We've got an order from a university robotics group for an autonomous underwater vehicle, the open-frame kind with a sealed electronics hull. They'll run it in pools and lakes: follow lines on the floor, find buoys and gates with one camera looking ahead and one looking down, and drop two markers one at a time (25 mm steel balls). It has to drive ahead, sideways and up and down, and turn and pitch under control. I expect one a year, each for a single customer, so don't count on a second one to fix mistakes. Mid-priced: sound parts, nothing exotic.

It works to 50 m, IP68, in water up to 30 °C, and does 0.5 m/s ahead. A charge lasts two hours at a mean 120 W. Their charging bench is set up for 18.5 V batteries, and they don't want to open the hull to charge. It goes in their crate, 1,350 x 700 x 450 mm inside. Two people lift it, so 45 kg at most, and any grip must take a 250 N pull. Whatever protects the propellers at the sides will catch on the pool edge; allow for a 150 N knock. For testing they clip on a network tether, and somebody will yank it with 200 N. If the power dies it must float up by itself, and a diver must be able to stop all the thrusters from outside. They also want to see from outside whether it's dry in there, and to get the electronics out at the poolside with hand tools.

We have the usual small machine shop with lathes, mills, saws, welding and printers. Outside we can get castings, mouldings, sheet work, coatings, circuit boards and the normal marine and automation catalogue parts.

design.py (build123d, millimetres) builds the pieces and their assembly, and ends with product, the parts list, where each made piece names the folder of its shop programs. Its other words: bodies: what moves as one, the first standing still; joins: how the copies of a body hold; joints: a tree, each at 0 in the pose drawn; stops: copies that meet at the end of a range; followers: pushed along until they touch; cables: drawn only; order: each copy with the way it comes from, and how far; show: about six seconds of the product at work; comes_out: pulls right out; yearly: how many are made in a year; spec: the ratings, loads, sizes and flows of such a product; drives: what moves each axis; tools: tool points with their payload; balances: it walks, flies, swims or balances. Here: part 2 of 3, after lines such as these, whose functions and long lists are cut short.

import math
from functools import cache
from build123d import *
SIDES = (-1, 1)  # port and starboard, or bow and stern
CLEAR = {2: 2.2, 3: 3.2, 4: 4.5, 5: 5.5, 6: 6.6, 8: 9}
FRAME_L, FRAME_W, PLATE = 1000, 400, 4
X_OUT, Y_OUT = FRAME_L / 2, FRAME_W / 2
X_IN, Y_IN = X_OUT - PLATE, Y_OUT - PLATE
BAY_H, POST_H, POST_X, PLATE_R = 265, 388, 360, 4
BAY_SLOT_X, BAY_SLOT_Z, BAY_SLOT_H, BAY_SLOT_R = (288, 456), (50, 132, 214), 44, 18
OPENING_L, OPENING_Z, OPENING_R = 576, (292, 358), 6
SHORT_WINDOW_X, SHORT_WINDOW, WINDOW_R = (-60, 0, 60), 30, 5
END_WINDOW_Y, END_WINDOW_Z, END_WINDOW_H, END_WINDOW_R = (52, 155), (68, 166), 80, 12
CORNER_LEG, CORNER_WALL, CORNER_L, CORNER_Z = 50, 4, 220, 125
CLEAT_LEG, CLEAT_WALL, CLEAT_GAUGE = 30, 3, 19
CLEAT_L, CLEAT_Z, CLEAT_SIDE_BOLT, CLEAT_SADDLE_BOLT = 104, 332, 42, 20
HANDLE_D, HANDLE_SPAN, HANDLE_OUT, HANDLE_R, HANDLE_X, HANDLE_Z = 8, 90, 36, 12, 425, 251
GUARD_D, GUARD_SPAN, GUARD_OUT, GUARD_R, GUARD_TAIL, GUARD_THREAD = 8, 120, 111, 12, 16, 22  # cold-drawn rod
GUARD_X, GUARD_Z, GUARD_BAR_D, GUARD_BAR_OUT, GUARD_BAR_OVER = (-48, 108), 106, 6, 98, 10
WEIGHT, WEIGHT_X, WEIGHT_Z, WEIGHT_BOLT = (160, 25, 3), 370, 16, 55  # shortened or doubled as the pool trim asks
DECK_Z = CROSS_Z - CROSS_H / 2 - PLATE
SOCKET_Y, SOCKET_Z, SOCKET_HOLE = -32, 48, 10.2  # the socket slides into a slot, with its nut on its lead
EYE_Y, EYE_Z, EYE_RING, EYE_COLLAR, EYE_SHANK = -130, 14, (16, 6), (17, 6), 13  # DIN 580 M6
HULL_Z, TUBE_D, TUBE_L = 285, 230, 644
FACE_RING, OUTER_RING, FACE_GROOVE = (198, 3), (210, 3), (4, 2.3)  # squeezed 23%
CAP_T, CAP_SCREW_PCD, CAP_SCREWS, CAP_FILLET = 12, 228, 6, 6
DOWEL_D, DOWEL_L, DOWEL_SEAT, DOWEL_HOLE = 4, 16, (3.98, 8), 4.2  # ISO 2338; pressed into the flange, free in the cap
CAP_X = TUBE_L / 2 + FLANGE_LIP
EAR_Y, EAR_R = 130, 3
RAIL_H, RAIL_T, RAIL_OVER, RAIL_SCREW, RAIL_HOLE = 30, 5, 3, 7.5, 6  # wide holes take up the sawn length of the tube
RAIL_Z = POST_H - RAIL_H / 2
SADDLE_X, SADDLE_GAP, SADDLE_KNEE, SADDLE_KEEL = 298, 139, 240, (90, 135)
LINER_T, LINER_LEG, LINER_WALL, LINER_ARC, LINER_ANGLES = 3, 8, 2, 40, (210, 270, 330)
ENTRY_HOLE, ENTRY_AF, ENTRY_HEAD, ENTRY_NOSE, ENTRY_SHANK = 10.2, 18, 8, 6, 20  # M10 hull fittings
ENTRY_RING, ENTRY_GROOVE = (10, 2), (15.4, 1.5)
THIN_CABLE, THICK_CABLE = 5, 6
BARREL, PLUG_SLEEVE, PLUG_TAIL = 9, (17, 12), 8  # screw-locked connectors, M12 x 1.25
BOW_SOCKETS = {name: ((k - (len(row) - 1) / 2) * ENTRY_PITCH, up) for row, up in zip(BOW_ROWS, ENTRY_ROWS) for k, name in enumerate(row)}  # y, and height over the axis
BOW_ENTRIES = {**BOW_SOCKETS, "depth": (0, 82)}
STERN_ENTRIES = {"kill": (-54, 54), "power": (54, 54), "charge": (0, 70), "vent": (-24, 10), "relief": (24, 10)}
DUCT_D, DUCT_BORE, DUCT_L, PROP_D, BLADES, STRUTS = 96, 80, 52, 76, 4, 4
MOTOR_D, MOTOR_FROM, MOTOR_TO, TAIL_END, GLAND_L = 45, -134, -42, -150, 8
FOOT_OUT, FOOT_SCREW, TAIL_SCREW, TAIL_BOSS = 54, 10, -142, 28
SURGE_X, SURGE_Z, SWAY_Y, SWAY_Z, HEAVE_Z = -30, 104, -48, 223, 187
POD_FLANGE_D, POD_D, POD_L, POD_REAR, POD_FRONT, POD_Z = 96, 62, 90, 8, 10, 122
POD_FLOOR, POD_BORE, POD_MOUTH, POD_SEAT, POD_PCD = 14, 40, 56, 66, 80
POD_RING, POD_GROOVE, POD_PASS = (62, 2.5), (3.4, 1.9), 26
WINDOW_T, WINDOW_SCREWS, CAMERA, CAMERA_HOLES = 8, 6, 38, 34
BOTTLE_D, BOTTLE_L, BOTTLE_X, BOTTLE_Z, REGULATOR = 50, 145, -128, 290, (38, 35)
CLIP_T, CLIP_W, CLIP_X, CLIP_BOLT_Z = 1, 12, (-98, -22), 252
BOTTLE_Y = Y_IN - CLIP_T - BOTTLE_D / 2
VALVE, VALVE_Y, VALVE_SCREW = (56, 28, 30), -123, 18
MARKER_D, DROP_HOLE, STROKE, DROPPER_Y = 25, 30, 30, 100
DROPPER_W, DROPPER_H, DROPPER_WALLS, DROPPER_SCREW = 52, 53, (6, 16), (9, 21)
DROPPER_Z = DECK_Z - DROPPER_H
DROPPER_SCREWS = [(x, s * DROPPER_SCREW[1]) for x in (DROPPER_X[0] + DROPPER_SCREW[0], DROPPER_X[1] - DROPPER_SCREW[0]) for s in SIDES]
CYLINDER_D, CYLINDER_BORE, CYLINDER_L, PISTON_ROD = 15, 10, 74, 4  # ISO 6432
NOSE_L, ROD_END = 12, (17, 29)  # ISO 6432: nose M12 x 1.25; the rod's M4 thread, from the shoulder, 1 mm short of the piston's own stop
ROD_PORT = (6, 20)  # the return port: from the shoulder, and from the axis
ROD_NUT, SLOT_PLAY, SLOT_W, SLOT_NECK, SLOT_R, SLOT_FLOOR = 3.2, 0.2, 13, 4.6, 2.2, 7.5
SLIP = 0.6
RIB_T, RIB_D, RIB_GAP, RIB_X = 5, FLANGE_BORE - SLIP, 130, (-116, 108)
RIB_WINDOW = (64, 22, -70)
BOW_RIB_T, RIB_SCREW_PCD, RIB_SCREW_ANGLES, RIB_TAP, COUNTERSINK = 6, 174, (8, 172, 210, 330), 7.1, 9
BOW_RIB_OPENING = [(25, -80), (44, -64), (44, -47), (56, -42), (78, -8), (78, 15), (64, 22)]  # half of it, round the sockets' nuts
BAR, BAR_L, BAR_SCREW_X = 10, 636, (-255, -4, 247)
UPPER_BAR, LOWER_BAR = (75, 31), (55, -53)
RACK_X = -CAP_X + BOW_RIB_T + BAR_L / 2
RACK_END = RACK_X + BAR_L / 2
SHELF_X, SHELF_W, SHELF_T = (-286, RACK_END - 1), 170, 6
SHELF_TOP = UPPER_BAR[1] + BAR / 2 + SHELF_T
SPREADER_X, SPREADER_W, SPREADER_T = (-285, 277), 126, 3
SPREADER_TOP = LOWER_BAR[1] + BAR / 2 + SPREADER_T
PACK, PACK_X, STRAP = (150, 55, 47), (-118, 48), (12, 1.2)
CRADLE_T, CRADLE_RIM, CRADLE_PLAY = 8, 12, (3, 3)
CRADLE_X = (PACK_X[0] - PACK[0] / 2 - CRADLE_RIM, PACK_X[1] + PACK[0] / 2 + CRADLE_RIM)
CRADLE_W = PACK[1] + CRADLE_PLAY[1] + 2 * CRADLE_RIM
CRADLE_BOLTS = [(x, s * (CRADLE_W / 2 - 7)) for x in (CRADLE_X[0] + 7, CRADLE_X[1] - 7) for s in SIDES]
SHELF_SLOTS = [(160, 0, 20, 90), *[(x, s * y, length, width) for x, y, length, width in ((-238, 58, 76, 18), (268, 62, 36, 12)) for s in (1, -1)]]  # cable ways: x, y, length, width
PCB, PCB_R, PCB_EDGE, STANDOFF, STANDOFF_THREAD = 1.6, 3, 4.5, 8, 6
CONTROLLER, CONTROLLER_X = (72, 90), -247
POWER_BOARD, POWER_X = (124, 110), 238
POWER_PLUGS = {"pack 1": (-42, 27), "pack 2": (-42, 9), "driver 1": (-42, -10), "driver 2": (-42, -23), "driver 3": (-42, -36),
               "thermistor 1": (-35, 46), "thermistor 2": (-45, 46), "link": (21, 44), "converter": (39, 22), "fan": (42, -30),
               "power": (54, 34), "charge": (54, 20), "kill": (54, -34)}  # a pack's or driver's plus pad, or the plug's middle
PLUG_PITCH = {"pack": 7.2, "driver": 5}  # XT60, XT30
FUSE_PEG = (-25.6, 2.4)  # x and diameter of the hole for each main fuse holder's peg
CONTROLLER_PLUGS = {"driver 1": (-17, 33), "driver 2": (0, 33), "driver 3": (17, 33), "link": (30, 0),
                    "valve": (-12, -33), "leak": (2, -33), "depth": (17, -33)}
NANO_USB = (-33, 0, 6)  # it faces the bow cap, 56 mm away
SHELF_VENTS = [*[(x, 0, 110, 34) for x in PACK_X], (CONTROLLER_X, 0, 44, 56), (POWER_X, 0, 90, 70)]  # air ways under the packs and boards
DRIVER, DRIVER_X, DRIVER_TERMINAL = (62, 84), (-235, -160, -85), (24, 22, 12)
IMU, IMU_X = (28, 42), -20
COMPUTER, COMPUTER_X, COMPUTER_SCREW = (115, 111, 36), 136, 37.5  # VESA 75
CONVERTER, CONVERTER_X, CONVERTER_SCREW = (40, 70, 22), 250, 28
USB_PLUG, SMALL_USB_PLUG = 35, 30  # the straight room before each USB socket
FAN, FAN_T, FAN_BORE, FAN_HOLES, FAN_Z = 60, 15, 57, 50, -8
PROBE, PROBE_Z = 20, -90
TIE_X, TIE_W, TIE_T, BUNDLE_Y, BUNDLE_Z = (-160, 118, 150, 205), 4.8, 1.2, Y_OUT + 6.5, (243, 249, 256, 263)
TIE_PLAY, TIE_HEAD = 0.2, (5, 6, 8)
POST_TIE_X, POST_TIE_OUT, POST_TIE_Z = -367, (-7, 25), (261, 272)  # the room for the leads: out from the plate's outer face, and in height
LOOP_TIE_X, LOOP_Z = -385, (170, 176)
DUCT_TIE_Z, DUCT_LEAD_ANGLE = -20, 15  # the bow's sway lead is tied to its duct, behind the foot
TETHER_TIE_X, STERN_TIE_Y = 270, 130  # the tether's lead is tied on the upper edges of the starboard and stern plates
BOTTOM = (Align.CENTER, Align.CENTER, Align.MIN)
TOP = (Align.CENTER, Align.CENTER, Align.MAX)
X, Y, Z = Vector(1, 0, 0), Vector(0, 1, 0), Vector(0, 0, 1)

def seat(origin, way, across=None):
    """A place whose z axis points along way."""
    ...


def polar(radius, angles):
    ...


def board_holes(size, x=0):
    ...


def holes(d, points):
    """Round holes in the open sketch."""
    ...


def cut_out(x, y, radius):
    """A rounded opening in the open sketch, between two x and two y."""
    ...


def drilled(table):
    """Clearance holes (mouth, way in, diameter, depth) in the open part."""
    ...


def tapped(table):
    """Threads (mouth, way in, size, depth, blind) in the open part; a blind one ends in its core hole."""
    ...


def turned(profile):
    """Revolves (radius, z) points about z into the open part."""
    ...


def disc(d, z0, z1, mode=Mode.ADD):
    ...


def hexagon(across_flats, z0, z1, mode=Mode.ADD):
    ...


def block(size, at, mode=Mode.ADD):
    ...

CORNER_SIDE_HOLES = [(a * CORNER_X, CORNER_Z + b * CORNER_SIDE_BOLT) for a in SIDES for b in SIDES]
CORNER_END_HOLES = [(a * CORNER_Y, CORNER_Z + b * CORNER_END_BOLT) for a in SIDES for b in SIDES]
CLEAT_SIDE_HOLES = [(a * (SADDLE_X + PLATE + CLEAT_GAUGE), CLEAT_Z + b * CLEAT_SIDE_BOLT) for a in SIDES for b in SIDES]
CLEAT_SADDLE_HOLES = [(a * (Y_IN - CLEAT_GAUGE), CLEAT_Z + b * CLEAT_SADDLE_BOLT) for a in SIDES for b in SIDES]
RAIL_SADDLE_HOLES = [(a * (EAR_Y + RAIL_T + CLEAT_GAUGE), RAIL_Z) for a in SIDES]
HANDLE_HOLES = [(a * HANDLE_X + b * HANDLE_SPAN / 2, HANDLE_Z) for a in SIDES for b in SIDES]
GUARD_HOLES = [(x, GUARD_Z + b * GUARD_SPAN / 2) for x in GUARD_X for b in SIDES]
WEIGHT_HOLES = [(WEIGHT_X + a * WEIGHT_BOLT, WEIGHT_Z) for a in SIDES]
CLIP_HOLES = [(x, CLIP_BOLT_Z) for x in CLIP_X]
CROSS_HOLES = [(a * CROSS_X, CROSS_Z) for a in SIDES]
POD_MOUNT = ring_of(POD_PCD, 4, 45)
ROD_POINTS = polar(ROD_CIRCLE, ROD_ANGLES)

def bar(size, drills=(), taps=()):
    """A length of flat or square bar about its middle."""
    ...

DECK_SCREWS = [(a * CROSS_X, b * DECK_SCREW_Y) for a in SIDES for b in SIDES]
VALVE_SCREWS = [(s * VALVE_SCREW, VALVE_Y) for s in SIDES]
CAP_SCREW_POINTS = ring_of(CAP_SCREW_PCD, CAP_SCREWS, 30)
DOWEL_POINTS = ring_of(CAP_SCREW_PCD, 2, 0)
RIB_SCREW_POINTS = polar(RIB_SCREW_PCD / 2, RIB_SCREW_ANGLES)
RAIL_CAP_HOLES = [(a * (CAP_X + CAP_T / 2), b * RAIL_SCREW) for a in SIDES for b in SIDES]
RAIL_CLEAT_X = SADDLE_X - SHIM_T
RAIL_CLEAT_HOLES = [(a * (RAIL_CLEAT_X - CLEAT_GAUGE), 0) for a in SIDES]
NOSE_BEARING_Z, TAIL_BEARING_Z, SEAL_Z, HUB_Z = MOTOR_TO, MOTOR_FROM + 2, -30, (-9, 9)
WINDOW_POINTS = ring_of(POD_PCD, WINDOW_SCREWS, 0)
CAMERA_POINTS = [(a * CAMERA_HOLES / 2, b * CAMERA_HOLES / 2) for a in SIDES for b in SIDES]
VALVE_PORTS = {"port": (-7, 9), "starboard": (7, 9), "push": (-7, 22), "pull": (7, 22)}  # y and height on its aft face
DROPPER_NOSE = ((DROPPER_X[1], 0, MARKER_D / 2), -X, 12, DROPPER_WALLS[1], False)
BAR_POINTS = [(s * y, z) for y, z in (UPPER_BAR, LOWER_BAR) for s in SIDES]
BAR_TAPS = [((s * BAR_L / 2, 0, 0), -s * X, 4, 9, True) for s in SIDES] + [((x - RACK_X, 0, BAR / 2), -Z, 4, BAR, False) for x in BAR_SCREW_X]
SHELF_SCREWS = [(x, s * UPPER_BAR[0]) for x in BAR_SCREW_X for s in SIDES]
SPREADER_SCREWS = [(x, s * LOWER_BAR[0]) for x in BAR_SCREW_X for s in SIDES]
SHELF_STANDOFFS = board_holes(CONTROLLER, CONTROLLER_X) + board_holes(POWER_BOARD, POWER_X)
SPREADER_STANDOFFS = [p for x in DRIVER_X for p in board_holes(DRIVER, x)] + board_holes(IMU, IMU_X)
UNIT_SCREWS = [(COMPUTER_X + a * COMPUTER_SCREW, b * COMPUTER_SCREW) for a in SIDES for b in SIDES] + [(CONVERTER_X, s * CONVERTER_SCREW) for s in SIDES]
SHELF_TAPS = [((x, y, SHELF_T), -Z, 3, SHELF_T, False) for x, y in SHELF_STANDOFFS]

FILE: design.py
SPREADER_TAPS = [((x, y, SPREADER_T), -Z, 3, SPREADER_T, False) for x, y in SPREADER_STANDOFFS]
FAN_POINTS = [(a * FAN_HOLES / 2, b * FAN_HOLES / 2) for a in SIDES for b in SIDES]


def rib_outline():
    """A disc that passes the flanges and ends level with the shelf, in the open sketch."""
    Circle(RIB_D / 2)
    with Locations((0, SHELF_TOP)):
        Rectangle(RIB_D, RIB_D, align=(Align.CENTER, Align.MIN), mode=Mode.SUBTRACT)


def rib_window():
    with Locations((0, RIB_WINDOW[2])):
        SlotOverall(*RIB_WINDOW[:2], mode=Mode.SUBTRACT)


@cache
def make_bow_rib():
    """It lies flat on the bow cap at z = 0, and passes the bars' load and heat into it."""
    half = [*BOW_RIB_OPENING, (BOW_RIB_OPENING[-1][0], SHELF_TOP)]
    with BuildPart() as part:
        with BuildSketch() as flat:
            rib_outline()
            Polygon(*half, *[(-y, z) for y, z in reversed(half)], align=None, mode=Mode.SUBTRACT)
            fillet(flat.vertices().filter_by(lambda v: math.hypot(v.X, v.Y) < RIB_D / 2 - 1), PLATE_R)
            holes(CLEAR[4], RIB_SCREW_POINTS)
        extrude(amount=BOW_RIB_T)
        with Locations(*level(0, BAR_POINTS, -1)):
            CounterSinkHole(CLEAR[4] / 2, COUNTERSINK / 2, counter_sink_angle=90)
    return part.part


@cache
def make_end_rib():
    with BuildPart() as part:
        with BuildSketch():
            rib_outline()
            rib_window()
            holes(FAN_BORE, [(0, FAN_Z)])
            holes(CLEAR[4], BAR_POINTS + [(y, FAN_Z + z) for y, z in FAN_POINTS] + [(0, PROBE_Z)])
        extrude(amount=RIB_T)
    return part.part


@cache
def make_middle_rib():
    with BuildPart() as part:
        with BuildSketch():
            rib_outline()
            rib_window()
            cut_out((-RIB_GAP / 2, RIB_GAP / 2), (LOWER_BAR[1] + BAR / 2 - SLIP / 2, RIB_D), 2)
            with Locations(*BAR_POINTS):
                Rectangle(BAR + SLIP, BAR + SLIP, mode=Mode.SUBTRACT)
        extrude(amount=RIB_T)
    return part.part


@cache
def make_rack_bar():
    return bar((BAR_L, BAR, BAR), taps=BAR_TAPS)


@cache
def make_shelf():
    with BuildPart() as part:
        with BuildSketch():
            with Locations((sum(SHELF_X) / 2, 0)):
                RectangleRounded(SHELF_X[1] - SHELF_X[0], SHELF_W, PLATE_R)
            with Locations(*[(x, s * SHELF_W / 2) for x in RIB_X for s in SIDES]):
                Rectangle(RIB_T + SLIP, SHELF_W - RIB_GAP + 2 * SLIP, mode=Mode.SUBTRACT)
            for x, y, length, width in SHELF_SLOTS + SHELF_VENTS:
                cut_out((x - length / 2, x + length / 2), (y - width / 2, y + width / 2), WINDOW_R)
            with Locations(*[(x, s * (PACK[1] / 2 + RIB_T / 2)) for x in PACK_X for s in SIDES]):
                RectangleRounded(STRAP[0] + 4, RIB_T, 1, mode=Mode.SUBTRACT)
            holes(CLEAR[4], SHELF_SCREWS + CRADLE_BOLTS)
        extrude(amount=SHELF_T)
        tapped(SHELF_TAPS)
    return part.part


@cache
def make_heat_spreader():
    with BuildPart() as part:
        with BuildSketch():
            with Locations((sum(SPREADER_X) / 2, 0)):
                RectangleRounded(SPREADER_X[1] - SPREADER_X[0], SPREADER_W, PLATE_R)
            holes(CLEAR[4], SPREADER_SCREWS + UNIT_SCREWS)
        extrude(amount=SPREADER_T)
        tapped(SPREADER_TAPS)
    return part.part


@cache
def make_pack_cradle():
    with BuildPart() as part:
        with BuildSketch():
            with Locations((sum(CRADLE_X) / 2, 0)):
                RectangleRounded(CRADLE_X[1] - CRADLE_X[0], CRADLE_W, PLATE_R)
            with Locations(*[(x, 0) for x in PACK_X]):
                RectangleRounded(PACK[0] + CRADLE_PLAY[0], PACK[1] + CRADLE_PLAY[1], PLATE_R, mode=Mode.SUBTRACT)
            holes(CLEAR[4], CRADLE_BOLTS)
        extrude(amount=CRADLE_T)
    return part.part


@cache
def make_battery_pack():
    with BuildPart() as part:
        Box(*PACK, align=BOTTOM)
        fillet(part.edges(), 4)
    return part.part


@cache
def make_pack_strap():
    """A loop round a pack and the shelf under it."""
    with BuildPart() as part:
        with BuildSketch(Plane.YZ):
            with Locations((0, (PACK[2] - SHELF_T) / 2)):
                RectangleRounded(PACK[1] + 2 * STRAP[1], PACK[2] + SHELF_T + 2 * STRAP[1], STRAP[1])
                Rectangle(PACK[1], PACK[2] + SHELF_T, mode=Mode.SUBTRACT)
        extrude(amount=STRAP[0] / 2, both=True)
    return part.part


def bare_board(size, pegs=()):
    with BuildPart() as part:
        with BuildSketch():
            RectangleRounded(*size, PCB_R)
            holes(CLEAR[3], board_holes(size))
            if pegs:
                holes(FUSE_PEG[1], pegs)
        extrude(amount=PCB)
    return part.part


@cache
def make_power_board():
    return bare_board(POWER_BOARD, [(FUSE_PEG[0], POWER_PLUGS[pack][1]) for pack in ("pack 1", "pack 2")])


@cache
def make_controller_board():
    return bare_board(CONTROLLER)


@cache
def make_motor_driver():
    x, pitch, height = DRIVER_TERMINAL
    with BuildPart() as part:
        add(bare_board(DRIVER))
        for k in (-1, 0, 1):
            block((10, 16, height), (x, k * pitch, PCB))
        with Locations((2, 0, PCB)), GridLocations(12, 17, 2, 4):
            Box(7, 7, 2.3, align=BOTTOM)
        with Locations((-15, -12, PCB), (-15, 12, PCB)):
            Cylinder(5, 12, align=BOTTOM)
        block((6, 16, 7), (-26, 0, PCB))
    return part.part


@cache
def make_inertial_unit():
    with BuildPart() as part:
        add(bare_board(IMU))
        block((7, 7, 1.5), (0, 4, PCB))
        block((8, 8, 6), (0, 4 - IMU[1] / 2, PCB))
    return part.part


COMPUTER_PORTS = (-42, -21, 0, 21, 42)  # y of the USB and network sockets on its forward face


@cache
def make_computer():
    with BuildPart() as part:
        Box(*COMPUTER, align=BOTTOM)
        fillet(part.edges().filter_by(Axis.Z), 8)
        with Locations((0, 0, COMPUTER[2])), GridLocations(8, 0, 11, 1):
            Box(3, 70, 2, align=TOP, mode=Mode.SUBTRACT)
        for y in COMPUTER_PORTS:
            block((12, 14, 20), (-COMPUTER[0] / 2 - 6, y, 10))
        block((10, 10, 10), (COMPUTER[0] / 2 + 5, 0, 8))
        drilled([((a * COMPUTER_SCREW, b * COMPUTER_SCREW, 0), Z, 4, 11) for a in SIDES for b in SIDES])
    return part.part


@cache
def make_converter():
    with BuildPart() as part:
        Box(*CONVERTER, align=BOTTOM)
        with Locations((0, 0, CONVERTER[2])), GridLocations(0, 6, 1, 7):
            Box(CONVERTER[0], 3, 4, align=TOP, mode=Mode.SUBTRACT)
        drilled([((0, s * CONVERTER_SCREW, 0), Z, 4, 11) for s in SIDES])
    return part.part


@cache
def make_fan():
    with BuildPart() as part:
        with BuildSketch():
            RectangleRounded(FAN, FAN, PLATE_R)
            holes(FAN_BORE, [(0, 0)])
            holes(CLEAR[4], FAN_POINTS)
        extrude(amount=FAN_T)
        disc(26, 1, FAN_T)
        with Locations((0, 0, FAN_T)), PolarLocations(FAN_BORE / 4 + 1, 4, 45):
            Box(FAN_BORE / 2, 3, 2, align=TOP)
    return part.part


@cache
def make_leak_probe():
    with BuildPart() as part:
        with BuildSketch():
            with Locations((0, PROBE / 4)):
                RectangleRounded(PROBE, PROBE, 2)
            holes(CLEAR[4], [(0, 0)])
        extrude(amount=PCB)
        block((8, 5, 5), (0, PROBE / 2 + 1, PCB))
    return part.part


# ---------------------------------------------------------------- standard parts

@cache
def make_button_screw(size, length):
    """ISO 7380."""
    head, height, key = {3: (5.7, 1.65, 2), 4: (7.6, 2.2, 2.5), 5: (9.5, 2.75, 3), 6: (10.5, 3.3, 4)}[size]
    with BuildPart() as part:
        with BuildSketch(Plane.XZ):
            with BuildLine():
                Polyline((0.22 * head + 0.3, height), (0, height), (0, -length), (size / 2 - 0.4, -length), (size / 2, -length + 0.4), (size / 2, 0), (head / 2, 0), (head / 2, 0.15 * height))
                RadiusArc((head / 2, 0.15 * height), (0.22 * head + 0.3, height), -0.55 * head)
            make_face()
        revolve(axis=Axis.Z)
        hexagon(key, 0.4 * height, height, Mode.SUBTRACT)
    return part.part


@cache
def make_cap_screw(size, length):
    """ISO 4762."""
    head, key = {2: (3.8, 1.5), 4: (7, 3), 5: (8.5, 4)}[size]
    with BuildPart() as part:
        turned([(0, -length), (size / 2 - 0.3, -length), (size / 2, -length + 0.3), (size / 2, 0), (head / 2, 0), (head / 2, 0.9 * size), (head / 2 - 0.1 * size, size), (0, size)])
        hexagon(key, 0.45 * size, size, Mode.SUBTRACT)
    return part.part


@cache
def make_countersunk_screw(size, length):
    """ISO 10642."""
    head, key = 2.24 * size, {4: 2.5}[size]
    with BuildPart() as part:
        turned([(0, -length), (size / 2 - 0.4, -length), (size / 2, -length + 0.4), (size / 2, (size - head) / 2), (head / 2, 0), (0, 0)])
        hexagon(key, -0.45 * size, 0, Mode.SUBTRACT)
    return part.part


@cache
def make_dowel():
    """ISO 2338."""
    with BuildPart() as part:
        disc(DOWEL_D, 0, DOWEL_L)
        chamfer(part.edges().filter_by(GeomType.CIRCLE), DOWEL_D / 10)
    return part.part


@cache
def make_rod_nut():
    """ISO 4032 M4."""
    with BuildPart() as part:
        hexagon(7, 0, ROD_NUT)
        disc(PISTON_ROD, 0, ROD_NUT, Mode.SUBTRACT)
    return part.part


@cache
def make_lock_nut(size):
    """ISO 10511."""
    flats, body, height = {4: (7, 3.2, 5), 5: (8, 4.7, 6.2), 6: (10, 5.2, 7), 8: (13, 6.8, 9.2)}[size]
    with BuildPart() as part:
        hexagon(flats, 0, body)
        turned([(0, body), (0.47 * flats, body), (0.4 * flats, height), (0, height)])
        disc(size, 0, height, Mode.SUBTRACT)
    return part.part


@cache
def make_thin_nut(size):
    """ISO 4035."""
    with BuildPart() as part:
        hexagon({6: 10, 8: 13, 10: 16}[size], 0, size / 2)
        disc(size, 0, size / 2, Mode.SUBTRACT)
    return part.part


@cache
def make_o_ring(bore, cord):
    with BuildPart() as part:
        Torus((bore + cord) / 2, cord / 2)
    return part.part


@cache
def make_standoff():
    with BuildPart() as part:
        hexagon(5.5, 0, STANDOFF)
        disc(3, -STANDOFF_THREAD, 0)
        disc(3, STANDOFF - STANDOFF_THREAD, STANDOFF, Mode.SUBTRACT)
    return part.part


def tie_round(inside, head):
    """A cable tie drawn tight round a section, with its head at this point."""
    with BuildPart() as part:
        with BuildSketch():
            add(inside)
            offset(amount=TIE_T)
            add(inside, mode=Mode.SUBTRACT)
        extrude(amount=TIE_W / 2, both=True)
        block(TIE_HEAD, (*head, -TIE_HEAD[2] / 2))
    return part.part


def band_tie(low, corners, head_z):
    """Round the band of a plate from its lower edge, and by these corners round the cables on it; x points outward from the plate's outer face, y up."""
    with BuildSketch() as inside:
        Polygon((-PLATE, low), (0, low), *corners, align=None)
    return tie_round(inside.sketch, (max(out for out, _ in corners) + (TIE_HEAD[0] + TIE_T) / 2, head_z))


BUNDLE_OUT = BUNDLE_Y - Y_OUT + THICK_CABLE / 2 + TIE_PLAY
ON_EDGE = THIN_CABLE / 2 + TIE_PLAY
DUCT_LEAD = polar((DUCT_D + THICK_CABLE) / 2 + 2 * TIE_PLAY, [DUCT_LEAD_ANGLE])[0]


@cache
def make_cable_tie():
    low, high = BAY_SLOT_Z[-1] + BAY_SLOT_H / 2, OPENING_Z[0]
    return band_tie(low, [(BUNDLE_OUT, low + 3), (BUNDLE_OUT, BUNDLE_Z[-1] + 4), (0, high), (-PLATE, high)], BUNDLE_Z[-1])


@cache
def make_post_tie():
    (inner, outer), (low, high) = POST_TIE_OUT, POST_TIE_Z
    return band_tie(BAY_SLOT_Z[-1] + BAY_SLOT_H / 2, [(outer, low), (outer, high), (inner, high), (inner, BAY_H)], (low + high) / 2)


@cache
def make_loop_tie():
    low, high = BAY_SLOT_Z[1] + BAY_SLOT_H / 2, BAY_SLOT_Z[2] - BAY_SLOT_H / 2
    leads = [(BUNDLE_OUT, z + s * THICK_CABLE / 2) for s, z in zip(SIDES, LOOP_Z)]
    return band_tie(low, [*leads, (0, high), (-PLATE, high)], sum(LOOP_Z) / 2)


def edge_tie(low, high):
    """Round a band and the tether's lead on its upper edge."""
    inner, outer, top = -PLATE / 2 - ON_EDGE, -PLATE / 2 + ON_EDGE, high + 2 * ON_EDGE
    return band_tie(low, [(outer, high), (outer, top), (inner, top), (inner, high)], high)


@cache
def make_tether_tie():
    return edge_tie(OPENING_Z[1], POST_H)


@cache
def make_stern_tie():
    return edge_tie(END_WINDOW_Z[1] + END_WINDOW_H / 2, BAY_H)


@cache
def make_duct_tie():
    with BuildSketch() as inside:
        Circle(DUCT_D / 2)
        with Locations(DUCT_LEAD):
            Circle(THICK_CABLE / 2 + TIE_PLAY)
        make_hull()
    return tie_round(inside.sketch, (0, (DUCT_D + TIE_HEAD[1] + TIE_T) / 2))


# ---------------------------------------------------------------- places: {piece: {where it goes: [Location, ...]}}

PORT, STARBOARD, BOW, STERN = "port", "starboard", "bow", "stern"
BEAM, ENDS = {PORT: -1, STARBOARD: 1}, {BOW: -1, STERN: 1}


def on_side(s, points, out, way):
    """Places at (x, z) points, out from the centre plane; way 1 faces outward."""
    return [seat((x, s * out, z), s * way * Y) for x, z in points]


def on_end(s, points, out, way):
    return [seat((s * out, y, z), s * way * X) for y, z in points]


def level(z, points, way=1):
    return [seat((x, y, z), way * Z) for x, y in points]


def on(place, points, z, way=1):
    """Places at (x, y) points of another place."""
    return [place * p for p in level(z, points, way)]


def corner(at, first, second):
    """The place of an angle whose legs run along first and second."""
    return seat(at, first.cross(second), first)


THRUSTERS = {
    "surge port": seat((SURGE_X, -Y_OUT - FOOT_OUT, SURGE_Z), -X, -Y),
    "surge starboard": seat((SURGE_X, Y_OUT + FOOT_OUT, SURGE_Z), -X, Y),  # as to port
    "sway bow": seat((-X_OUT - FOOT_OUT, SWAY_Y, SWAY_Z), -Y, -X),
    "sway stern": seat((X_OUT + FOOT_OUT, SWAY_Y, SWAY_Z), -Y, X),  # as at the bow
    "heave bow": seat((-X_IN + FOOT_OUT, 0, HEAVE_Z), Z, X),
    "heave stern": seat((X_IN - FOOT_OUT, 0, HEAVE_Z), Z, -X),
}
PODS = {"forward": seat((-X_OUT, 0, POD_Z), -X), "down": seat((0, 0, DECK_Z), -Z)}
CAPS = {end: seat((s * CAP_X, 0, HULL_Z), s * X, s * Y) for end, s in ENDS.items()}
FLANGES = {end: seat((s * CAP_X, 0, HULL_Z), -s * X, -s * Y) for end, s in ENDS.items()}
BOTTLES = {side: seat((BOTTLE_X, s * BOTTLE_Y, BOTTLE_Z), X) for side, s in BEAM.items()}
DROPPER = Pos(0, DROPPER_Y, DROPPER_Z)
CYLINDER = DROPPER * seat(DROPPER_NOSE[0], X)
RIBS = {BOW: seat((-CAP_X, 0, HULL_Z), X), STERN: seat((RACK_END, 0, HULL_Z), X)}
PROBE_SEAT = seat((RACK_END, 0, HULL_Z + PROBE_Z), -X, -Y)
FAN_SEAT = seat((RACK_END, 0, HULL_Z + FAN_Z), -X)
SHELF_Z, SPREADER_Z = HULL_Z + SHELF_TOP, HULL_Z + SPREADER_TOP
FITTINGS = {name: seat((s * (CAP_X + CAP_T), y, HULL_Z + up), s * X, s * Y) for s, table in zip(SIDES, (BOW_ENTRIES, STERN_ENTRIES)) for name, (y, up) in table.items()}
ENTRIES = {BOW: [FITTINGS[name] for name in BOW_ENTRIES], STERN: [FITTINGS[name] for name in STERN_ENTRIES], **{k: on(p, [(0, 0)], 0, -1) for k, p in PODS.items()}}
SIGNALS = [name for name in BOW_SOCKETS if name not in THRUSTERS]


def each(table, *shifts):
    """The places of a table, each with these shifts."""
    return {where: [p * shift for shift in shifts or [Pos()]] for where, p in table.items()}


def only(*places):
    return {"": list(places)}


def fittings(names, out=0):
    return only(*[FITTINGS[name] * Pos(Z=out) for name in names])


def sided(name, points, out, way):
    return {f"{name} {side}": on_side(s, points, out, way) for side, s in BEAM.items()}


def ended(name, points, out, way):
    return {f"{name} {end}": on_end(s, points, out, way) for end, s in ENDS.items()}


RAIL_CLEAT_BOLTS = [(x, RAIL_Z + z) for x, z in RAIL_CLEAT_HOLES]
POSTS = each(THRUSTERS, seat((-FOOT_OUT, 0, TAIL_SCREW), X))

PLACES = {
    "Side plate": {side: [seat((0, s * (Y_OUT + Y_IN) / 2 + PLATE / 2, 0), -Y)] for side, s in BEAM.items()},
    "Bow plate": only(seat((-X_OUT, 0, 0), X)),
    "Stern plate": only(seat((X_IN, 0, 0), X)),
    "Corner angle": {end: [corner((a * (X_OUT + CORNER_WALL), b * (Y_OUT + CORNER_WALL), CORNER_Z), -a * X, -b * Y) for b in SIDES] for end, a in ENDS.items()},
    "Saddle": {end: [seat((s * (SADDLE_X + PLATE / 2) - PLATE / 2, 0, 0), X)] for end, s in ENDS.items()},
    "Liner": {end: [seat((s * (SADDLE_X + PLATE / 2), 0, HULL_Z), X) * Rot(Z=a) for a in LINER_ANGLES] for end, s in ENDS.items()},
    "Saddle cleat": {side: [corner((a * (SADDLE_X + PLATE), b * Y_IN, CLEAT_Z), a * X, -b * Y) for a in SIDES] for side, b in BEAM.items()},
    "Rail cleat": {side: [corner((a * RAIL_CLEAT_X, b * (EAR_Y + RAIL_T), RAIL_Z), -a * X, b * Y) for a in SIDES] for side, b in BEAM.items()},
    "Hull shim": {end: [seat((s * RAIL_CLEAT_X, y, z), s * X, s * Y) for y, z in RAIL_SADDLE_HOLES] for end, s in ENDS.items()},
    "Handle": {side: on_side(s, [(a * HANDLE_X, HANDLE_Z) for a in SIDES], Y_OUT, 1) for side, s in BEAM.items()},
    "Guard hoop": {side: [seat((x, s * Y_OUT, GUARD_Z), s * Y, Z) for x in GUARD_X] for side, s in BEAM.items()},
    "Guard bar": {side: [seat((sum(GUARD_X) / 2, s * (Y_OUT + GUARD_BAR_OUT), GUARD_Z + b * (GUARD_SPAN + GUARD_D + GUARD_BAR_D) / 2), X) for b in SIDES] for side, s in BEAM.items()},
    "Trim weight": {side: on_side(s, [(WEIGHT_X, WEIGHT_Z)], Y_OUT + WEIGHT[2] / 2, 1) for side, s in BEAM.items()},
    "Cross member": only(*[Pos(x, 0, z) for x, z in CROSS_HOLES]),
    "Deck": only(Pos(0, 0, DECK_Z)),
    "Tail foot": {k: v for k, v in POSTS.items() if "surge" in k},
    "Tail post": {k: v for k, v in POSTS.items() if "surge" not in k},
    "Cable tie": {side: [seat((x, s * Y_OUT, 0), s * X, s * Y) for x in TIE_X] for side, s in BEAM.items()},
    "Post tie": only(seat((POST_TIE_X, -Y_OUT, 0), -X, -Y)),
    "Loop tie": only(seat((LOOP_TIE_X, -Y_OUT, 0), -X, -Y)),
    "Duct tie": only(THRUSTERS["sway bow"] * Pos(Z=DUCT_TIE_Z)),
    "Tether tie": only(*[seat((s * TETHER_TIE_X, Y_OUT, 0), X, Y) for s in SIDES]),
    "Stern tie": only(*[seat((X_OUT, s * STERN_TIE_Y, 0), -Y, X) for s in SIDES]),
    "Tether socket": only(*on_end(1, [(SOCKET_Y, SOCKET_Z)], X_OUT, 1)),
    "Tether eye": only(*on_end(1, [(EYE_Y, EYE_Z)], X_OUT, 1)),

    "Hull tube": only(seat((0, 0, HULL_Z), X)),
    "Seal flange": each(FLANGES),
    "Bow cap": only(CAPS[BOW]),
    "Stern cap": only(CAPS[STERN]),
    "Tie rod": only(*[seat((0, y, HULL_Z + z), X) for y, z in ROD_POINTS]),
    "Hull rail": {side: on_side(s, [(0, RAIL_Z)], EAR_Y + RAIL_T / 2, 1) for side, s in BEAM.items()},
    "Dowel": {end: on(p, DOWEL_POINTS, DOWEL_SEAT[1], -1) for end, p in FLANGES.items()},
    "Face ring": each(CAPS, Pos(Z=FACE_GROOVE[1] / 2)),
    "Outer ring": each(CAPS, Pos(Z=FACE_GROOVE[1] / 2)),
    "Entry ring": {k: [p * Pos(Z=ENTRY_GROOVE[1] / 2) for p in v] for k, v in ENTRIES.items()},
    "Thruster socket": fittings(THRUSTERS),
    "Signal socket": fittings(SIGNALS),
    "Charge socket": fittings(["charge"]),
    "Thruster plug": fittings(THRUSTERS, ENTRY_HEAD + BARREL),
    "Signal plug": fittings(SIGNALS, ENTRY_HEAD + BARREL),
    "Blanking plug": fittings(["charge"], ENTRY_HEAD + BARREL),
    "Pod gland": {k: ENTRIES[k] for k in PODS},
    "Kill switch": fittings(["kill"]),
    "Power switch": fittings(["power"]),
    "Vent plug": fittings(["vent"]),
    "Relief valve": fittings(["relief"]),
    "Depth sensor": fittings(["depth"]),

    "Thruster nozzle": each(THRUSTERS),
    "Thruster grille": each(THRUSTERS),
    "Thruster can": each(THRUSTERS),
    "Thruster tail": each(THRUSTERS),
    "Thruster magnets": each(THRUSTERS),
    "Thruster bearing": each(THRUSTERS, Pos(Z=NOSE_BEARING_Z), Pos(Z=TAIL_BEARING_Z)),
    "Thruster seal": each(THRUSTERS, Pos(Z=SEAL_Z)),
    "Thruster armature": each(THRUSTERS),
    "Propeller": each(THRUSTERS),
    "Propeller nut": each(THRUSTERS, Pos(Z=HUB_Z[1])),

    "Camera pod": each(PODS),
    "Camera": each(PODS, Pos(Z=POD_SEAT)),
    "Window ring": each(PODS, Pos(Z=POD_L - POD_GROOVE[1] / 2)),
    "Window": each(PODS, Pos(Z=POD_L)),
    "Bezel": each(PODS, Pos(Z=POD_L + WINDOW_T)),

    "Air bottle": each(BOTTLES),
    "Regulator": each(BOTTLES, Pos(Z=BOTTLE_L)),
    "Bottle clip": {side: [seat((x, s * BOTTLE_Y, BOTTLE_Z), -s * X, -Z) for x in CLIP_X] for side, s in BEAM.items()},
    "Valve": only(Pos(0, VALVE_Y, DECK_Z + PLATE)),
    "Dropper body": only(DROPPER),
    "Shuttle": only(DROPPER),
    "Dropper floor": only(DROPPER * Pos(Z=-PLATE)),
    "Cylinder barrel": only(CYLINDER),
    "Cylinder rod": only(CYLINDER),
    "Rod nut": {"inner": [CYLINDER * seat((0, 0, 2 * ROD_NUT - ROD_END[1]), -Z)], "outer": [CYLINDER * seat((0, 0, ROD_NUT - ROD_END[1]), -Z)]},
    "Magazine plug": only(DROPPER * Pos(Z=DROPPER_H + PLATE)),
    "Marker": {"lower": [DROPPER * Pos(Z=MARKER_D / 2)], "upper": [DROPPER * Pos(Z=1.5 * MARKER_D)]},

    "Bow rib": only(RIBS[BOW]),
    "End rib": only(RIBS[STERN]),
    "Middle rib": {end: [seat((x - RIB_T / 2, 0, HULL_Z), X)] for end, x in zip(ENDS, RIB_X)},
    "Rack bar": only(*[Pos(RACK_X, y, HULL_Z + z) for y, z in BAR_POINTS]),
    "Shelf": only(Pos(Z=SHELF_Z - SHELF_T)),
    "Heat spreader": only(Pos(Z=SPREADER_Z - SPREADER_T)),
    "Pack cradle": only(Pos(Z=SHELF_Z)),
    "Battery pack": only(*[Pos(x, 0, SHELF_Z) for x in PACK_X]),
    "Pack strap": only(*[Pos(x, 0, SHELF_Z) for x in PACK_X]),
    "Power board": only(Pos(POWER_X, 0, SHELF_Z + STANDOFF)),
    "Controller board": only(Pos(CONTROLLER_X, 0, SHELF_Z + STANDOFF)),
    "Motor driver": only(*[Pos(x, 0, SPREADER_Z + STANDOFF) for x in DRIVER_X]),
    "Inertial unit": only(Pos(IMU_X, 0, SPREADER_Z + STANDOFF)),
    "Computer": only(Pos(COMPUTER_X, 0, SPREADER_Z)),
    "Converter": only(Pos(CONVERTER_X, 0, SPREADER_Z)),
    "Fan": only(FAN_SEAT),
    "Leak probe": only(PROBE_SEAT),
    "Standoff": {"shelf": level(SHELF_Z, SHELF_STANDOFFS), "spreader": level(SPREADER_Z, SPREADER_STANDOFFS)},

    "Screw M2x6": {k: on(p, CAMERA_POINTS, POD_SEAT + PCB) for k, p in PODS.items()},
    "Screw M3x6": {"shelf": level(SHELF_Z + STANDOFF + PCB, SHELF_STANDOFFS), "spreader": level(SPREADER_Z + STANDOFF + PCB, SPREADER_STANDOFFS)},
    "Screw M4x12": {
        **each(THRUSTERS, *[seat((-FOOT_OUT - PLATE, 0, s * FOOT_SCREW), -X) for s in SIDES]),
        **{k: on(p, POD_MOUNT, -PLATE, -1) for k, p in PODS.items()},
        "deck": level(DECK_Z, DECK_SCREWS, -1),
        "valve": level(DECK_Z, VALVE_SCREWS, -1),
        "dropper": on(DROPPER, DROPPER_SCREWS, DROPPER_H + PLATE),
        "dropper floor": on(DROPPER, DROPPER_SCREWS, -PLATE, -1),
        "rib": on(RIBS[BOW], RIB_SCREW_POINTS, BOW_RIB_T),
        "bar stern": on(RIBS[STERN], BAR_POINTS, RIB_T),
        "shelf": level(SHELF_Z, SHELF_SCREWS),
        "spreader": level(SPREADER_Z, SPREADER_SCREWS),
        "units": level(SPREADER_Z - SPREADER_T, UNIT_SCREWS, -1),
    },
    "Countersunk screw M4x12": only(*on(RIBS[BOW], BAR_POINTS, 0, -1)),
    "Screw M4x16": {"probe": on(PROBE_SEAT, [(0, 0)], -RIB_T, -1)},

    "Screw M4x20": {
        **{end: on(p, CAP_SCREW_POINTS, CAP_T) for end, p in CAPS.items()},
        **{k: on(p, WINDOW_POINTS, POD_L + WINDOW_T + PLATE) for k, p in PODS.items()},
        "cradle": level(SHELF_Z + CRADLE_T, CRADLE_BOLTS),
    },
    "Screw M4x30": {"fan": on(FAN_SEAT, FAN_POINTS, -RIB_T, -1)},
    "Screw M5x16": {
        **sided("cleat", CLEAT_SIDE_HOLES, Y_OUT, 1),
        **sided("clip", CLIP_HOLES, Y_OUT, 1),
        **sided("rail", [(x, RAIL_Z + z) for x, z in RAIL_CAP_HOLES], EAR_Y + RAIL_T, 1),
        **sided("rail cleat", RAIL_CLEAT_BOLTS, EAR_Y + RAIL_T + CLEAT_WALL, 1),
        **ended("saddle", CLEAT_SADDLE_HOLES, SADDLE_X + PLATE + CLEAT_WALL, 1),
        **ended("hull", RAIL_SADDLE_HOLES, SADDLE_X + PLATE, 1),
        **sided("corner", CORNER_SIDE_HOLES, Y_OUT + CORNER_WALL, 1),
        **ended("corner", CORNER_END_HOLES, X_OUT + CORNER_WALL, 1),
    },
    "Screw M5x20": sided("weight", WEIGHT_HOLES, Y_OUT + WEIGHT[2], 1),
    "Screw M5x40": each(THRUSTERS, seat((-FOOT_OUT - PLATE, 0, TAIL_SCREW), -X)),
    "Screw M6x16": sided("cross", CROSS_HOLES, Y_OUT, 1),
    "Lock nut M4": {"cradle": level(SHELF_Z - SHELF_T, CRADLE_BOLTS, -1), "probe": on(PROBE_SEAT, [(0, 0)], PCB), "fan": on(FAN_SEAT, FAN_POINTS, FAN_T)},
    "Lock nut M5": {
        **sided("cleat", CLEAT_SIDE_HOLES, Y_IN - CLEAT_WALL, -1),
        **sided("clip", CLIP_HOLES, Y_IN - 2 * CLIP_T, -1),
        **sided("rail cleat", RAIL_CLEAT_BOLTS, EAR_Y, -1),
        **ended("saddle", CLEAT_SADDLE_HOLES, SADDLE_X, -1),
        **ended("hull", RAIL_SADDLE_HOLES, RAIL_CLEAT_X - CLEAT_WALL, -1),
        **sided("corner", CORNER_SIDE_HOLES, Y_IN, -1),
        **ended("corner", CORNER_END_HOLES, X_IN, -1),
        **sided("weight", WEIGHT_HOLES, Y_IN, -1),
    },
    "Lock nut M6": {**{end: on(p, ROD_POINTS, CAP_T) for end, p in CAPS.items()}, "eye": on_end(1, [(EYE_Y, EYE_Z)], X_IN, -1)},
    "Lock nut M8": {**sided("handle", HANDLE_HOLES, Y_IN, -1), **sided("guard", GUARD_HOLES, Y_IN, -1)},
    "Thin nut M8": {**sided("handle", HANDLE_HOLES, Y_OUT, 1), **sided("guard", GUARD_HOLES, Y_OUT, 1)},
    "Thin nut M10": {**{end: [p * seat((0, 0, -CAP_T), -Z) for p in ENTRIES[end]] for end in ENDS}, "socket": on_end(1, [(SOCKET_Y, SOCKET_Z)], X_IN, -1)},
}


def places(piece):
    return [p for group in PLACES[piece].values() for p in group]


def copies(piece, where=None):
    """The names of a piece's copies: all, or those that go to one place."""
    wheres = [w for w, group in PLACES[piece].items() for _ in group]
    return [f"{piece}-{k + 1}" for k, w in enumerate(wheres) if where in (None, w)]


# ---------------------------------------------------------------- wiring

BOARD_TOP = SHELF_Z + STANDOFF + PCB
DRIVER_TOP = SPREADER_Z + STANDOFF + PCB
WAY_Y, AFT_WAY_Y = SHELF_SLOTS[1][1], SHELF_SLOTS[3][1]
INSIDE_CAP, GLAND_TIP = CAP_X + CAP_T - ENTRY_SHANK, ENTRY_HEAD + ENTRY_NOSE
PLUG_TIP = CAP_X + CAP_T + ENTRY_HEAD + 1 + PLUG_SLEEVE[1] + PLUG_TAIL
BLACK, RED, PALE, GREY, HOSE = "black rubber", "red plastic", "white plastic", "grey plastic", "dark blue plastic"


def lead(d, finish, *corners, bend=5):
    """A cable or hose through these corners, each rounded to bend diameters or as far as its straights allow."""
    points = [Vector(c) for c in corners]
    legs = [b - a for a, b in zip(points, points[1:])]
    ways = [leg.normalized() for leg in legs]
    halves = [0, *(math.tan(math.radians(a.get_angle(b)) / 2) for a, b in zip(ways, ways[1:])), 0]
    through = [(points[0], ways[0])]
    for k in range(1, len(points) - 1):
        if halves[k] > 0.01:
            radius = min(bend * d, legs[k - 1].length / (halves[k - 1] + halves[k]), legs[k].length / (halves[k] + halves[k + 1]))
            inward = (ways[k] - ways[k - 1]).normalized()
            through += [(points[k] - ways[k - 1] * radius * halves[k], ways[k - 1]),
                        (points[k] + inward * radius * (math.hypot(1, halves[k]) - 1), (ways[k - 1] + ways[k]).normalized()),
                        (points[k] + ways[k] * radius * halves[k], ways[k])]
    through.append((points[-1], ways[-1]))
    apart = [now for now, then in zip(through, through[1:]) if (then[0] - now[0]).length > 0.5] + through[-1:]
    return {"d": d, "finish": finish, "through": [["frame", [round(v, 2) for v in p], [round(v, 3) for v in way]] for p, way in apart]}


def terminal(driver, y, z):
    """Up from a driver's terminal block to the height z."""
    x = DRIVER_X[driver] + DRIVER_TERMINAL[0]
    return [(x, y, DRIVER_TOP + DRIVER_TERMINAL[2]), (x, y, z)]


def bow_socket(name, straight):
    """The last straight into a fitting of the bow cap."""
    y, up = BOW_ENTRIES[name]
    return [(run - INSIDE_CAP, y, HULL_Z + up) for run in (straight, 0)]


def bow_plug(name, straight):
    """The first straight out of a plug on the bow cap."""
    y, up = BOW_SOCKETS[name]
    return [(-PLUG_TIP - run, y, HULL_Z + up) for run in (0, straight)]


def motor_lead(driver, name, z, *way):
    """From a driver's motor terminal, at the height z and by these (x, distance from the centre plane), to a bow socket."""
    side = math.copysign(1, BOW_SOCKETS[name][0])
    return lead(THICK_CABLE, BLACK, *terminal(driver, side * DRIVER_TERMINAL[1], z), *[(x, side * y, z) for x, y in way], *bow_socket(name, 12))


def tail(name, straight):
    """The last straight into a thruster's cable gland."""
    return [(THRUSTERS[name] * Pos(Z=TAIL_END - GLAND_L - run)).position for run in (straight, 0)]


def band(s, slot, x):
    """A point of the bundle that is tied to a side plate."""
    return (x, s * BUNDLE_Y, BUNDLE_Z[slot])


def loop(slot, run):
    """A point of a looped lead, so far aft of its tie."""
    return (LOOP_TIE_X + run, -BUNDLE_Y, LOOP_Z[slot])


def on_duct(z):
    """A point of the bow's sway lead along its duct."""
    return (THRUSTERS["sway bow"] * Pos(*DUCT_LEAD, z)).position


def on_top(x):
    """A point of the tether's lead on the starboard plate's upper edge."""
    return (x, Y_OUT - PLATE / 2, POST_H + ON_EDGE)


def on_stern(y, inboard=0):
    """A point of the tether's lead on the stern plate's upper edge, or level with it."""
    return (X_OUT - PLATE / 2 - inboard, y, BAY_H + ON_EDGE)


def computer_port(k):
    x, z = COMPUTER_X - COMPUTER[0] / 2 - 12, SPREADER_Z + 20
    return [(x, COMPUTER_PORTS[k], z), (x - USB_PLUG - 10, COMPUTER_PORTS[k], z)]


def power_pad(name, rise, minus=0):
    x, y = POWER_PLUGS[name]
    return [(POWER_X + x - (PLUG_PITCH[name.split()[0]] if minus else 0), y, BOARD_TOP + z) for z in (0, rise)]


def power_plug(name, rise, x, down_to):
    """From a plug of the power board over its side and down through the shelf at x."""
    pad = power_pad(name, rise)
    return [*pad, *[(x, math.copysign(AFT_WAY_Y, pad[0][1]), z) for z in (BOARD_TOP + rise, down_to)]]


def controller_pad(name, rise):
    x, y = CONTROLLER_PLUGS[name]
    return [(CONTROLLER_X + x, y, BOARD_TOP + z) for z in (0, rise)]


def controller_plug(name, down_to, wide=0):
    """From a plug of the controller over the board's edge and down through the shelf."""
    pad = controller_pad(name, 18)
    x, y, z = pad[1]
    way = math.copysign(WAY_Y + wide, y)
    return [*pad, (x, way, z), (x, way, down_to)]


def stern_lead(name, finish, low):
    """From the power board's aft edge to a stern fitting, with a loop down to the height low that lets the cap come 100 mm off."""
    pad, (y, up), x = power_pad(name, 24), STERN_ENTRIES[name], INSIDE_CAP - 10
    down = pad[0][1]
    return lead(3, finish, *pad, (x, down, pad[1][2]), (x, down, low), (x, y, low), (x, y, HULL_Z + up), (INSIDE_CAP, y, HULL_Z + up), bend=3.2)


def valve_port(name, x):
    y, z = VALVE_PORTS[name]
    return [(run, VALVE_Y + y, DECK_Z + PLATE + z) for run in (x, VALVE[0] / 2 + 8)]


def pack_lead(pack, minus):
    """The forward pack's leads pass the aft pack on its starboard side."""
    x, z = PACK_X[pack] + PACK[0] / 2, SHELF_Z + 41 - 4.5 * minus
    way = [(x, 8, z), (x + 10, 8, z), (x + 10, 33, z), (140, 33, z), (165, 27, z)] if pack == 0 else [(x, -12, z), (x + 14, -12, z), (x + 42, 9, z)]
    return lead(3.2, BLACK if minus else RED, *way, *reversed(power_pad(f"pack {pack + 1}", z - BOARD_TOP, minus)))


def thermistor_lead(pack):
    x, y, z = PACK_X[pack] + PACK[0] / 2, (8, 18)[pack], SHELF_Z + 26
    pad = power_pad(f"thermistor {pack + 1}", 16)
    way = [(x + 8, y, z), (x + 8, 40, z + 4), (160, 40, z + 4)] if pack == 0 else [(x + 12, y, z), (165, 46, z - 4)]
    return lead(1.6, GREY, (x, y, z), *way, *reversed(pad))


def driver_lead(driver, minus):
    y, z = 3.5 - 7 * minus, 314 - 4.5 * driver
    pad = power_pad(f"driver {driver + 1}", 32 - 5 * minus, minus)
    x, across = SHELF_SLOTS[0][0] + 3 - 6 * minus, pad[0][1] + 2.5 - 5 * minus
    return lead(3, BLACK if minus else RED, *pad, (x, across, pad[1][2]), (x, across, z - 4), (105, y, z), *reversed(terminal(driver, y, z)), bend=4)


def signal_lead(driver):
    x, z = DRIVER_X[driver] - 26, 297
    way = [[], [(x - 30, 40, z), (x, 30, z)], [(-205, 50, z), (x, 50, z)]][driver]
    return lead(3, GREY, *controller_plug(f"driver {driver + 1}", z), *way, (x, 0, z), (x, 0, DRIVER_TOP + 7), bend=4)


def fan_lead(finish, aside):
    (x, y), top, z = POWER_PLUGS["fan"], BOARD_TOP + 18, 290 - aside
    x += POWER_X - aside
    return lead(1.5, finish, (x, y, BOARD_TOP), (x, y, top), (x, -AFT_WAY_Y, top), (x, -AFT_WAY_Y, z), *[(RACK_END - FAN_T / 2, -out, z) for out in (48, FAN / 2)])


def regulator_outlet(s):
    return [(BOTTLE_X + BOTTLE_L + REGULATOR[1] + 10 + run, s * BOTTLE_Y, BOTTLE_Z) for run in (0, 20)]


VALVE_GLAND_Z = DECK_Z + PLATE + VALVE[2] - 4.5
CAMERA_PLUG = POD_SEAT - 6
CONVERTER_Z = SPREADER_Z + 13
NANO = Vector(CONTROLLER_X, 0, BOARD_TOP) + Vector(NANO_USB)
IMU_SOCKET = Vector(IMU_X, -IMU[1] / 2, DRIVER_TOP + 3)

# Rails
#   18.5 V packs: two 5S 8 Ah packs, each through its XT60 inlet, a 30 A fuse and an ideal diode, so that neither feeds the other. 37 A at the peak; one alone bears 28 A.
#   18.5 V motors, 25.5 A with all six at full thrust and 35 A at the peak: through the normally open 40 A relay and three 15 A fuses to three XT30 sockets.
#   12 V, 5 A: from the converter, which a 5 A fuse and the power switch feed, to the computer, and through a 1 A fuse to the fan and the controller board.
#   12 V run, 0.3 A: from that fuse through the kill switch to the relay's coil and the air valve. Either switch, turned off, stops all seven drives.
#   5 V: 20 mA from the controller's regulator to the depth sensor and leak probe; 0.45 A from the computer's USB to the cameras and inertial unit.
#   Charge, 21.4 V 5 A: from the stern socket through a diode and its fuse to each pack, which balances its own cells. The socket's pins are dead in the water.
# Loads and inputs
#   Driver 1 (2 x 10 A): sway bow, heave bow. Driver 2: heave stern, sway stern. Driver 3: surge port, surge starboard.
#   Each thruster (4.25 A, 5.8 A peak) has a two-core 0.75 mm2 cable with a plug on the bow cap, and no brake or encoder.
#   The controller sends PWM and direction to each driver by a five-core lead, each line with a pull-down, and stops them 0.5 s after the last command.
#   It also grounds the relay's coil, and reads the run rail: after a kill or a reset the relay stays open until a new run is started.
#   The eight-core link between the boards carries 12 V, ground, run, coil, and each pack's voltage and thermistor.
#   Valve (12 V, 0.2 A): a transistor on the controller, by a two-core cable. Depth sensor: I2C, four cores. Leak probe: an analogue input, two cores.
#   Cameras, inertial unit and controller: USB to the computer. Tether: Ethernet from the computer to the stern socket.
# On the boards, no plug fits a socket of another job. Leads inside the hull end in keyed plugs or screw terminals; they are drawn to their pads without the plugs
CABLES = [
    # Inside the hull, to the bow cap
    *[motor_lead(2, name, 289, (-90, 22), (-130, 42), (-278, 42)) for name in ("surge port", "surge starboard")],
    *[motor_lead(1, name, 306, (-225, 22), (-262, 44), (-292, 44)) for name in ("heave stern", "sway stern")],
    *[motor_lead(0, name, 289) for name in ("sway bow", "heave bow")],
    lead(THIN_CABLE, BLACK, *computer_port(2), (-25, -12, 272), (-275, -12, 272), *bow_socket("down camera", 14)),
    lead(THIN_CABLE, BLACK, *computer_port(3), (-25, 12, 272), (-268, 12, 272), *bow_socket("forward camera", 14)),
    lead(THIN_CABLE, PALE, *computer_port(4), (-30, 12, 283), (-275, 12, 283), *bow_socket("tether", 14)),
    lead(THIN_CABLE, BLACK, *controller_plug("valve", 251, 5), (-285, -58, 251), *bow_socket("valve", 14)),
    lead(3, GREY, *controller_pad("depth", 28), *bow_socket("depth", 30)),
    # Thrusters
    lead(THICK_CABLE, BLACK, *bow_plug("surge port", 21), (-395, -110, 294), (-381, -150, 293), (-381, -BUNDLE_Y, 290), band(-1, 2, -275), band(-1, 2, 185), *tail("surge port", 57)),
    lead(THICK_CABLE, BLACK, *bow_plug("surge starboard", 22), (-383, BUNDLE_Y, 290), band(1, 2, -275), band(1, 2, 185), *tail("surge starboard", 57)),
    lead(THICK_CABLE, BLACK, *bow_plug("heave stern", 24), (-388, -130, 316), (-389, -BUNDLE_Y, 300), band(-1, 3, -270), band(-1, 3, 280), (384, -BUNDLE_Y, 285),
         (384, -70, 285), (384, -70, 8), *tail("heave stern", 21)),
    lead(THICK_CABLE, BLACK, *bow_plug("sway stern", 24), (-391, BUNDLE_Y, 300), band(1, 3, -270), band(1, 3, 280), (370, BUNDLE_Y, 274),
         (554, 196, 274), *tail("sway stern", 55)),
    lead(THICK_CABLE, BLACK, *bow_plug("sway bow", 28), (-394, -130, 282), (-384, -214, 280), (-345, -214, 240), (-226, -207, 150), (-246, -207, 96), loop(1, 35),
         loop(1, -30), (-520, -214, 196), (-570, -115, 190), on_duct(34), on_duct(-40), (-609, 132, 228), *tail("sway bow", 22)),
    lead(THICK_CABLE, BLACK, *bow_plug("heave bow", 37), (-405, -130, 286), (-394, -221, 282), (-335, -221, 248), (-345, -221, 212), (-445, -219, 212), (-445, -218, 168),
         loop(0, -18), loop(0, 15), (-330, -216, 168), (-252, -214, 112), (-290, -214, 76), (-350, -212, 134), (-400, -170, 132), (-400, -70, 132), (-400, -70, 8), *tail("heave bow", 21)),
    # Cameras, valve and tether
    lead(THIN_CABLE, BLACK, *bow_plug("forward camera", 18), (-385, 80, 200), (-380, 80, POD_Z + 14),
         (-470, 70, POD_Z), (-470, 0, POD_Z), (GLAND_TIP - X_OUT, 0, POD_Z), (-X_OUT - CAMERA_PLUG, 0, POD_Z)),
    lead(THIN_CABLE, BLACK, *bow_plug("down camera", 22), (-396, -124, 268), (-404, -BUNDLE_Y, 274),
         band(-1, 0, -335), band(-1, 0, -130), (-98, -BUNDLE_Y - 1, 220), (-92, -150, 182), (-40, -70, 157), (0, 0, 157),
         (0, 0, DECK_Z + GLAND_TIP), (0, 0, DECK_Z - CAMERA_PLUG)),
    lead(THIN_CABLE, BLACK, *bow_plug("valve", 19), (-376, -130, 268), (-375, -BUNDLE_Y, 270),
         band(-1, 1, -295), band(-1, 1, -105), (-76, -BUNDLE_Y - 1, 220), (-64, VALVE_Y, VALVE_GLAND_Z), *[(-VALVE[0] / 2 - run, VALVE_Y, VALVE_GLAND_Z) for run in (6, 0)]),
    lead(THIN_CABLE, PALE, *bow_plug("tether", 40), (-415, 120, 355), (-365, 204, 398), on_top(-300), on_top(385), on_stern(180), on_stern(-170),
         on_stern(-170, 42), (466, -160, SOCKET_Z), (466, SOCKET_Y, SOCKET_Z), (X_OUT - 14, SOCKET_Y, SOCKET_Z), bend=10),
    # Packs, drivers, switches and charge socket
    *[pack_lead(pack, minus) for pack in (0, 1) for minus in (0, 1)],
    *[thermistor_lead(pack) for pack in (0, 1)],
    *[driver_lead(driver, minus) for driver in (0, 1, 2) for minus in (0, 1)],
    *[signal_lead(driver) for driver in (0, 1, 2)],
    stern_lead("kill", RED, 285), stern_lead("power", BLACK, 285), stern_lead("charge", RED, 308),
    # 12 V rails
    lead(4.5, BLACK, *power_plug("converter", 26, 280, CONVERTER_Z), (CONVERTER_X + 2, AFT_WAY_Y - 8, CONVERTER_Z), (CONVERTER_X + 2, CONVERTER[1] / 2, CONVERTER_Z), bend=3.2),
    lead(3.5, BLACK, (CONVERTER_X - CONVERTER[0] / 2, 0, CONVERTER_Z), (COMPUTER_X + COMPUTER[0] / 2 + 10, 0, CONVERTER_Z)),
    lead(4, GREY, *power_plug("link", 20, 276, 306), (200, WAY_Y, 306), *reversed(controller_plug("link", 306)), bend=3.2),
    fan_lead(RED, 0), fan_lead(BLACK, 2.5),
    # Sensors and data
    lead(2, GREY, *controller_plug("leak", 284), (-245, -74, 256), (-245, -74, 222), (-200, 0, 212), (240, 0, 212),
         *[(RACK_END - PCB - 5 - run, 0, HULL_Z + PROBE_Z + PROBE / 2 + 1) for run in (20, 0)]),
    lead(3, BLACK, *computer_port(1), (-25, -32, 274), (-225, -32, 274), (-271, -54, 274), (-271, -54, NANO.Z), (NANO.X - SMALL_USB_PLUG - 10, -40, NANO.Z),
         NANO - X * (SMALL_USB_PLUG + 10), NANO, bend=3.2),
    lead(3, BLACK, *computer_port(0), (5, -62, IMU_SOCKET.Z + 3), IMU_SOCKET - Y * (SMALL_USB_PLUG + 11), IMU_SOCKET, bend=3.2),
    # Air hoses: both regulators feed the valve, which fills one end of the cylinder and vents the other; without current it holds the shuttle home
    lead(4, HOSE, *regulator_outlet(-1), (84, -150, 200), *valve_port("port", 62)),
    lead(4, HOSE, *regulator_outlet(1), (68, 150, 152), (62, -60, DECK_Z + PLATE + 9), *valve_port("starboard", 62)),
    lead(4, HOSE, *reversed(valve_port("push", 122)), (122, 40, 110), (165, 60, DROPPER_Z + MARKER_D / 2), *[(CYLINDER * Pos(Z=CYLINDER_L + 12 + run)).position for run in (27, 0)]),
    lead(4, HOSE, *reversed(valve_port("pull", 108)), (108, 0, 110), *[(CYLINDER * Pos(-ROD_PORT[1] - run, 0, ROD_PORT[0])).position for run in (30, 0)]),
]


# ---------------------------------------------------------------- order of assembly

def put(piece, where=None, way=None, travel=40):
    """Steps that bring copies in from one way, or each along its own z axis."""
    steps = {}
    for name in copies(piece, where):
        own = Plane(places(piece)[int(name.rpartition("-")[2]) - 1]).z_dir
        steps.setdefault(tuple(round(v, 3) + 0 for v in way or own), []).append(name)
    return [{"put": names, "from": list(direction), "travel": travel} for direction, names in steps.items()]


def first(piece, where=None):
    return [{"put": copies(piece, where)}]


def unit(pieces, where, way, travel):
    """The parts of one bought unit, in one step."""
    return [{"put": [name for piece in pieces for name in copies(piece, where)], "from": list(way), "travel": travel}]


def group(name, steps, way, travel):
    return [{"group": name, "steps": steps}, {"put": ["@" + name], "from": list(way), "travel": travel}]


def tied(piece, where=None, how="tied"):
    return [{"put": copies(piece, where), "in_place": how}]


def bolted(where, screw="Screw M5x16", nut="Lock nut M5"):
    return put(screw, where, travel=30) + put(nut, where, travel=60 if "clip" in where else 20)


FIXED_PARTS = ["Thruster nozzle", "Thruster can", "Thruster tail", "Thruster magnets", "Thruster bearing", "Thruster seal", "Thruster grille"]
TURNING_PARTS = ["Thruster armature", "Propeller", "Propeller nut"]


def fit_thruster(name):
    out = Plane(THRUSTERS[name]).x_dir
    return (put("Tail foot" if "surge" in name else "Tail post", name) + unit(FIXED_PARTS + TURNING_PARTS, name, out, 120)
            + put("Screw M4x12", name) + put("Screw M5x40", name, travel=50))
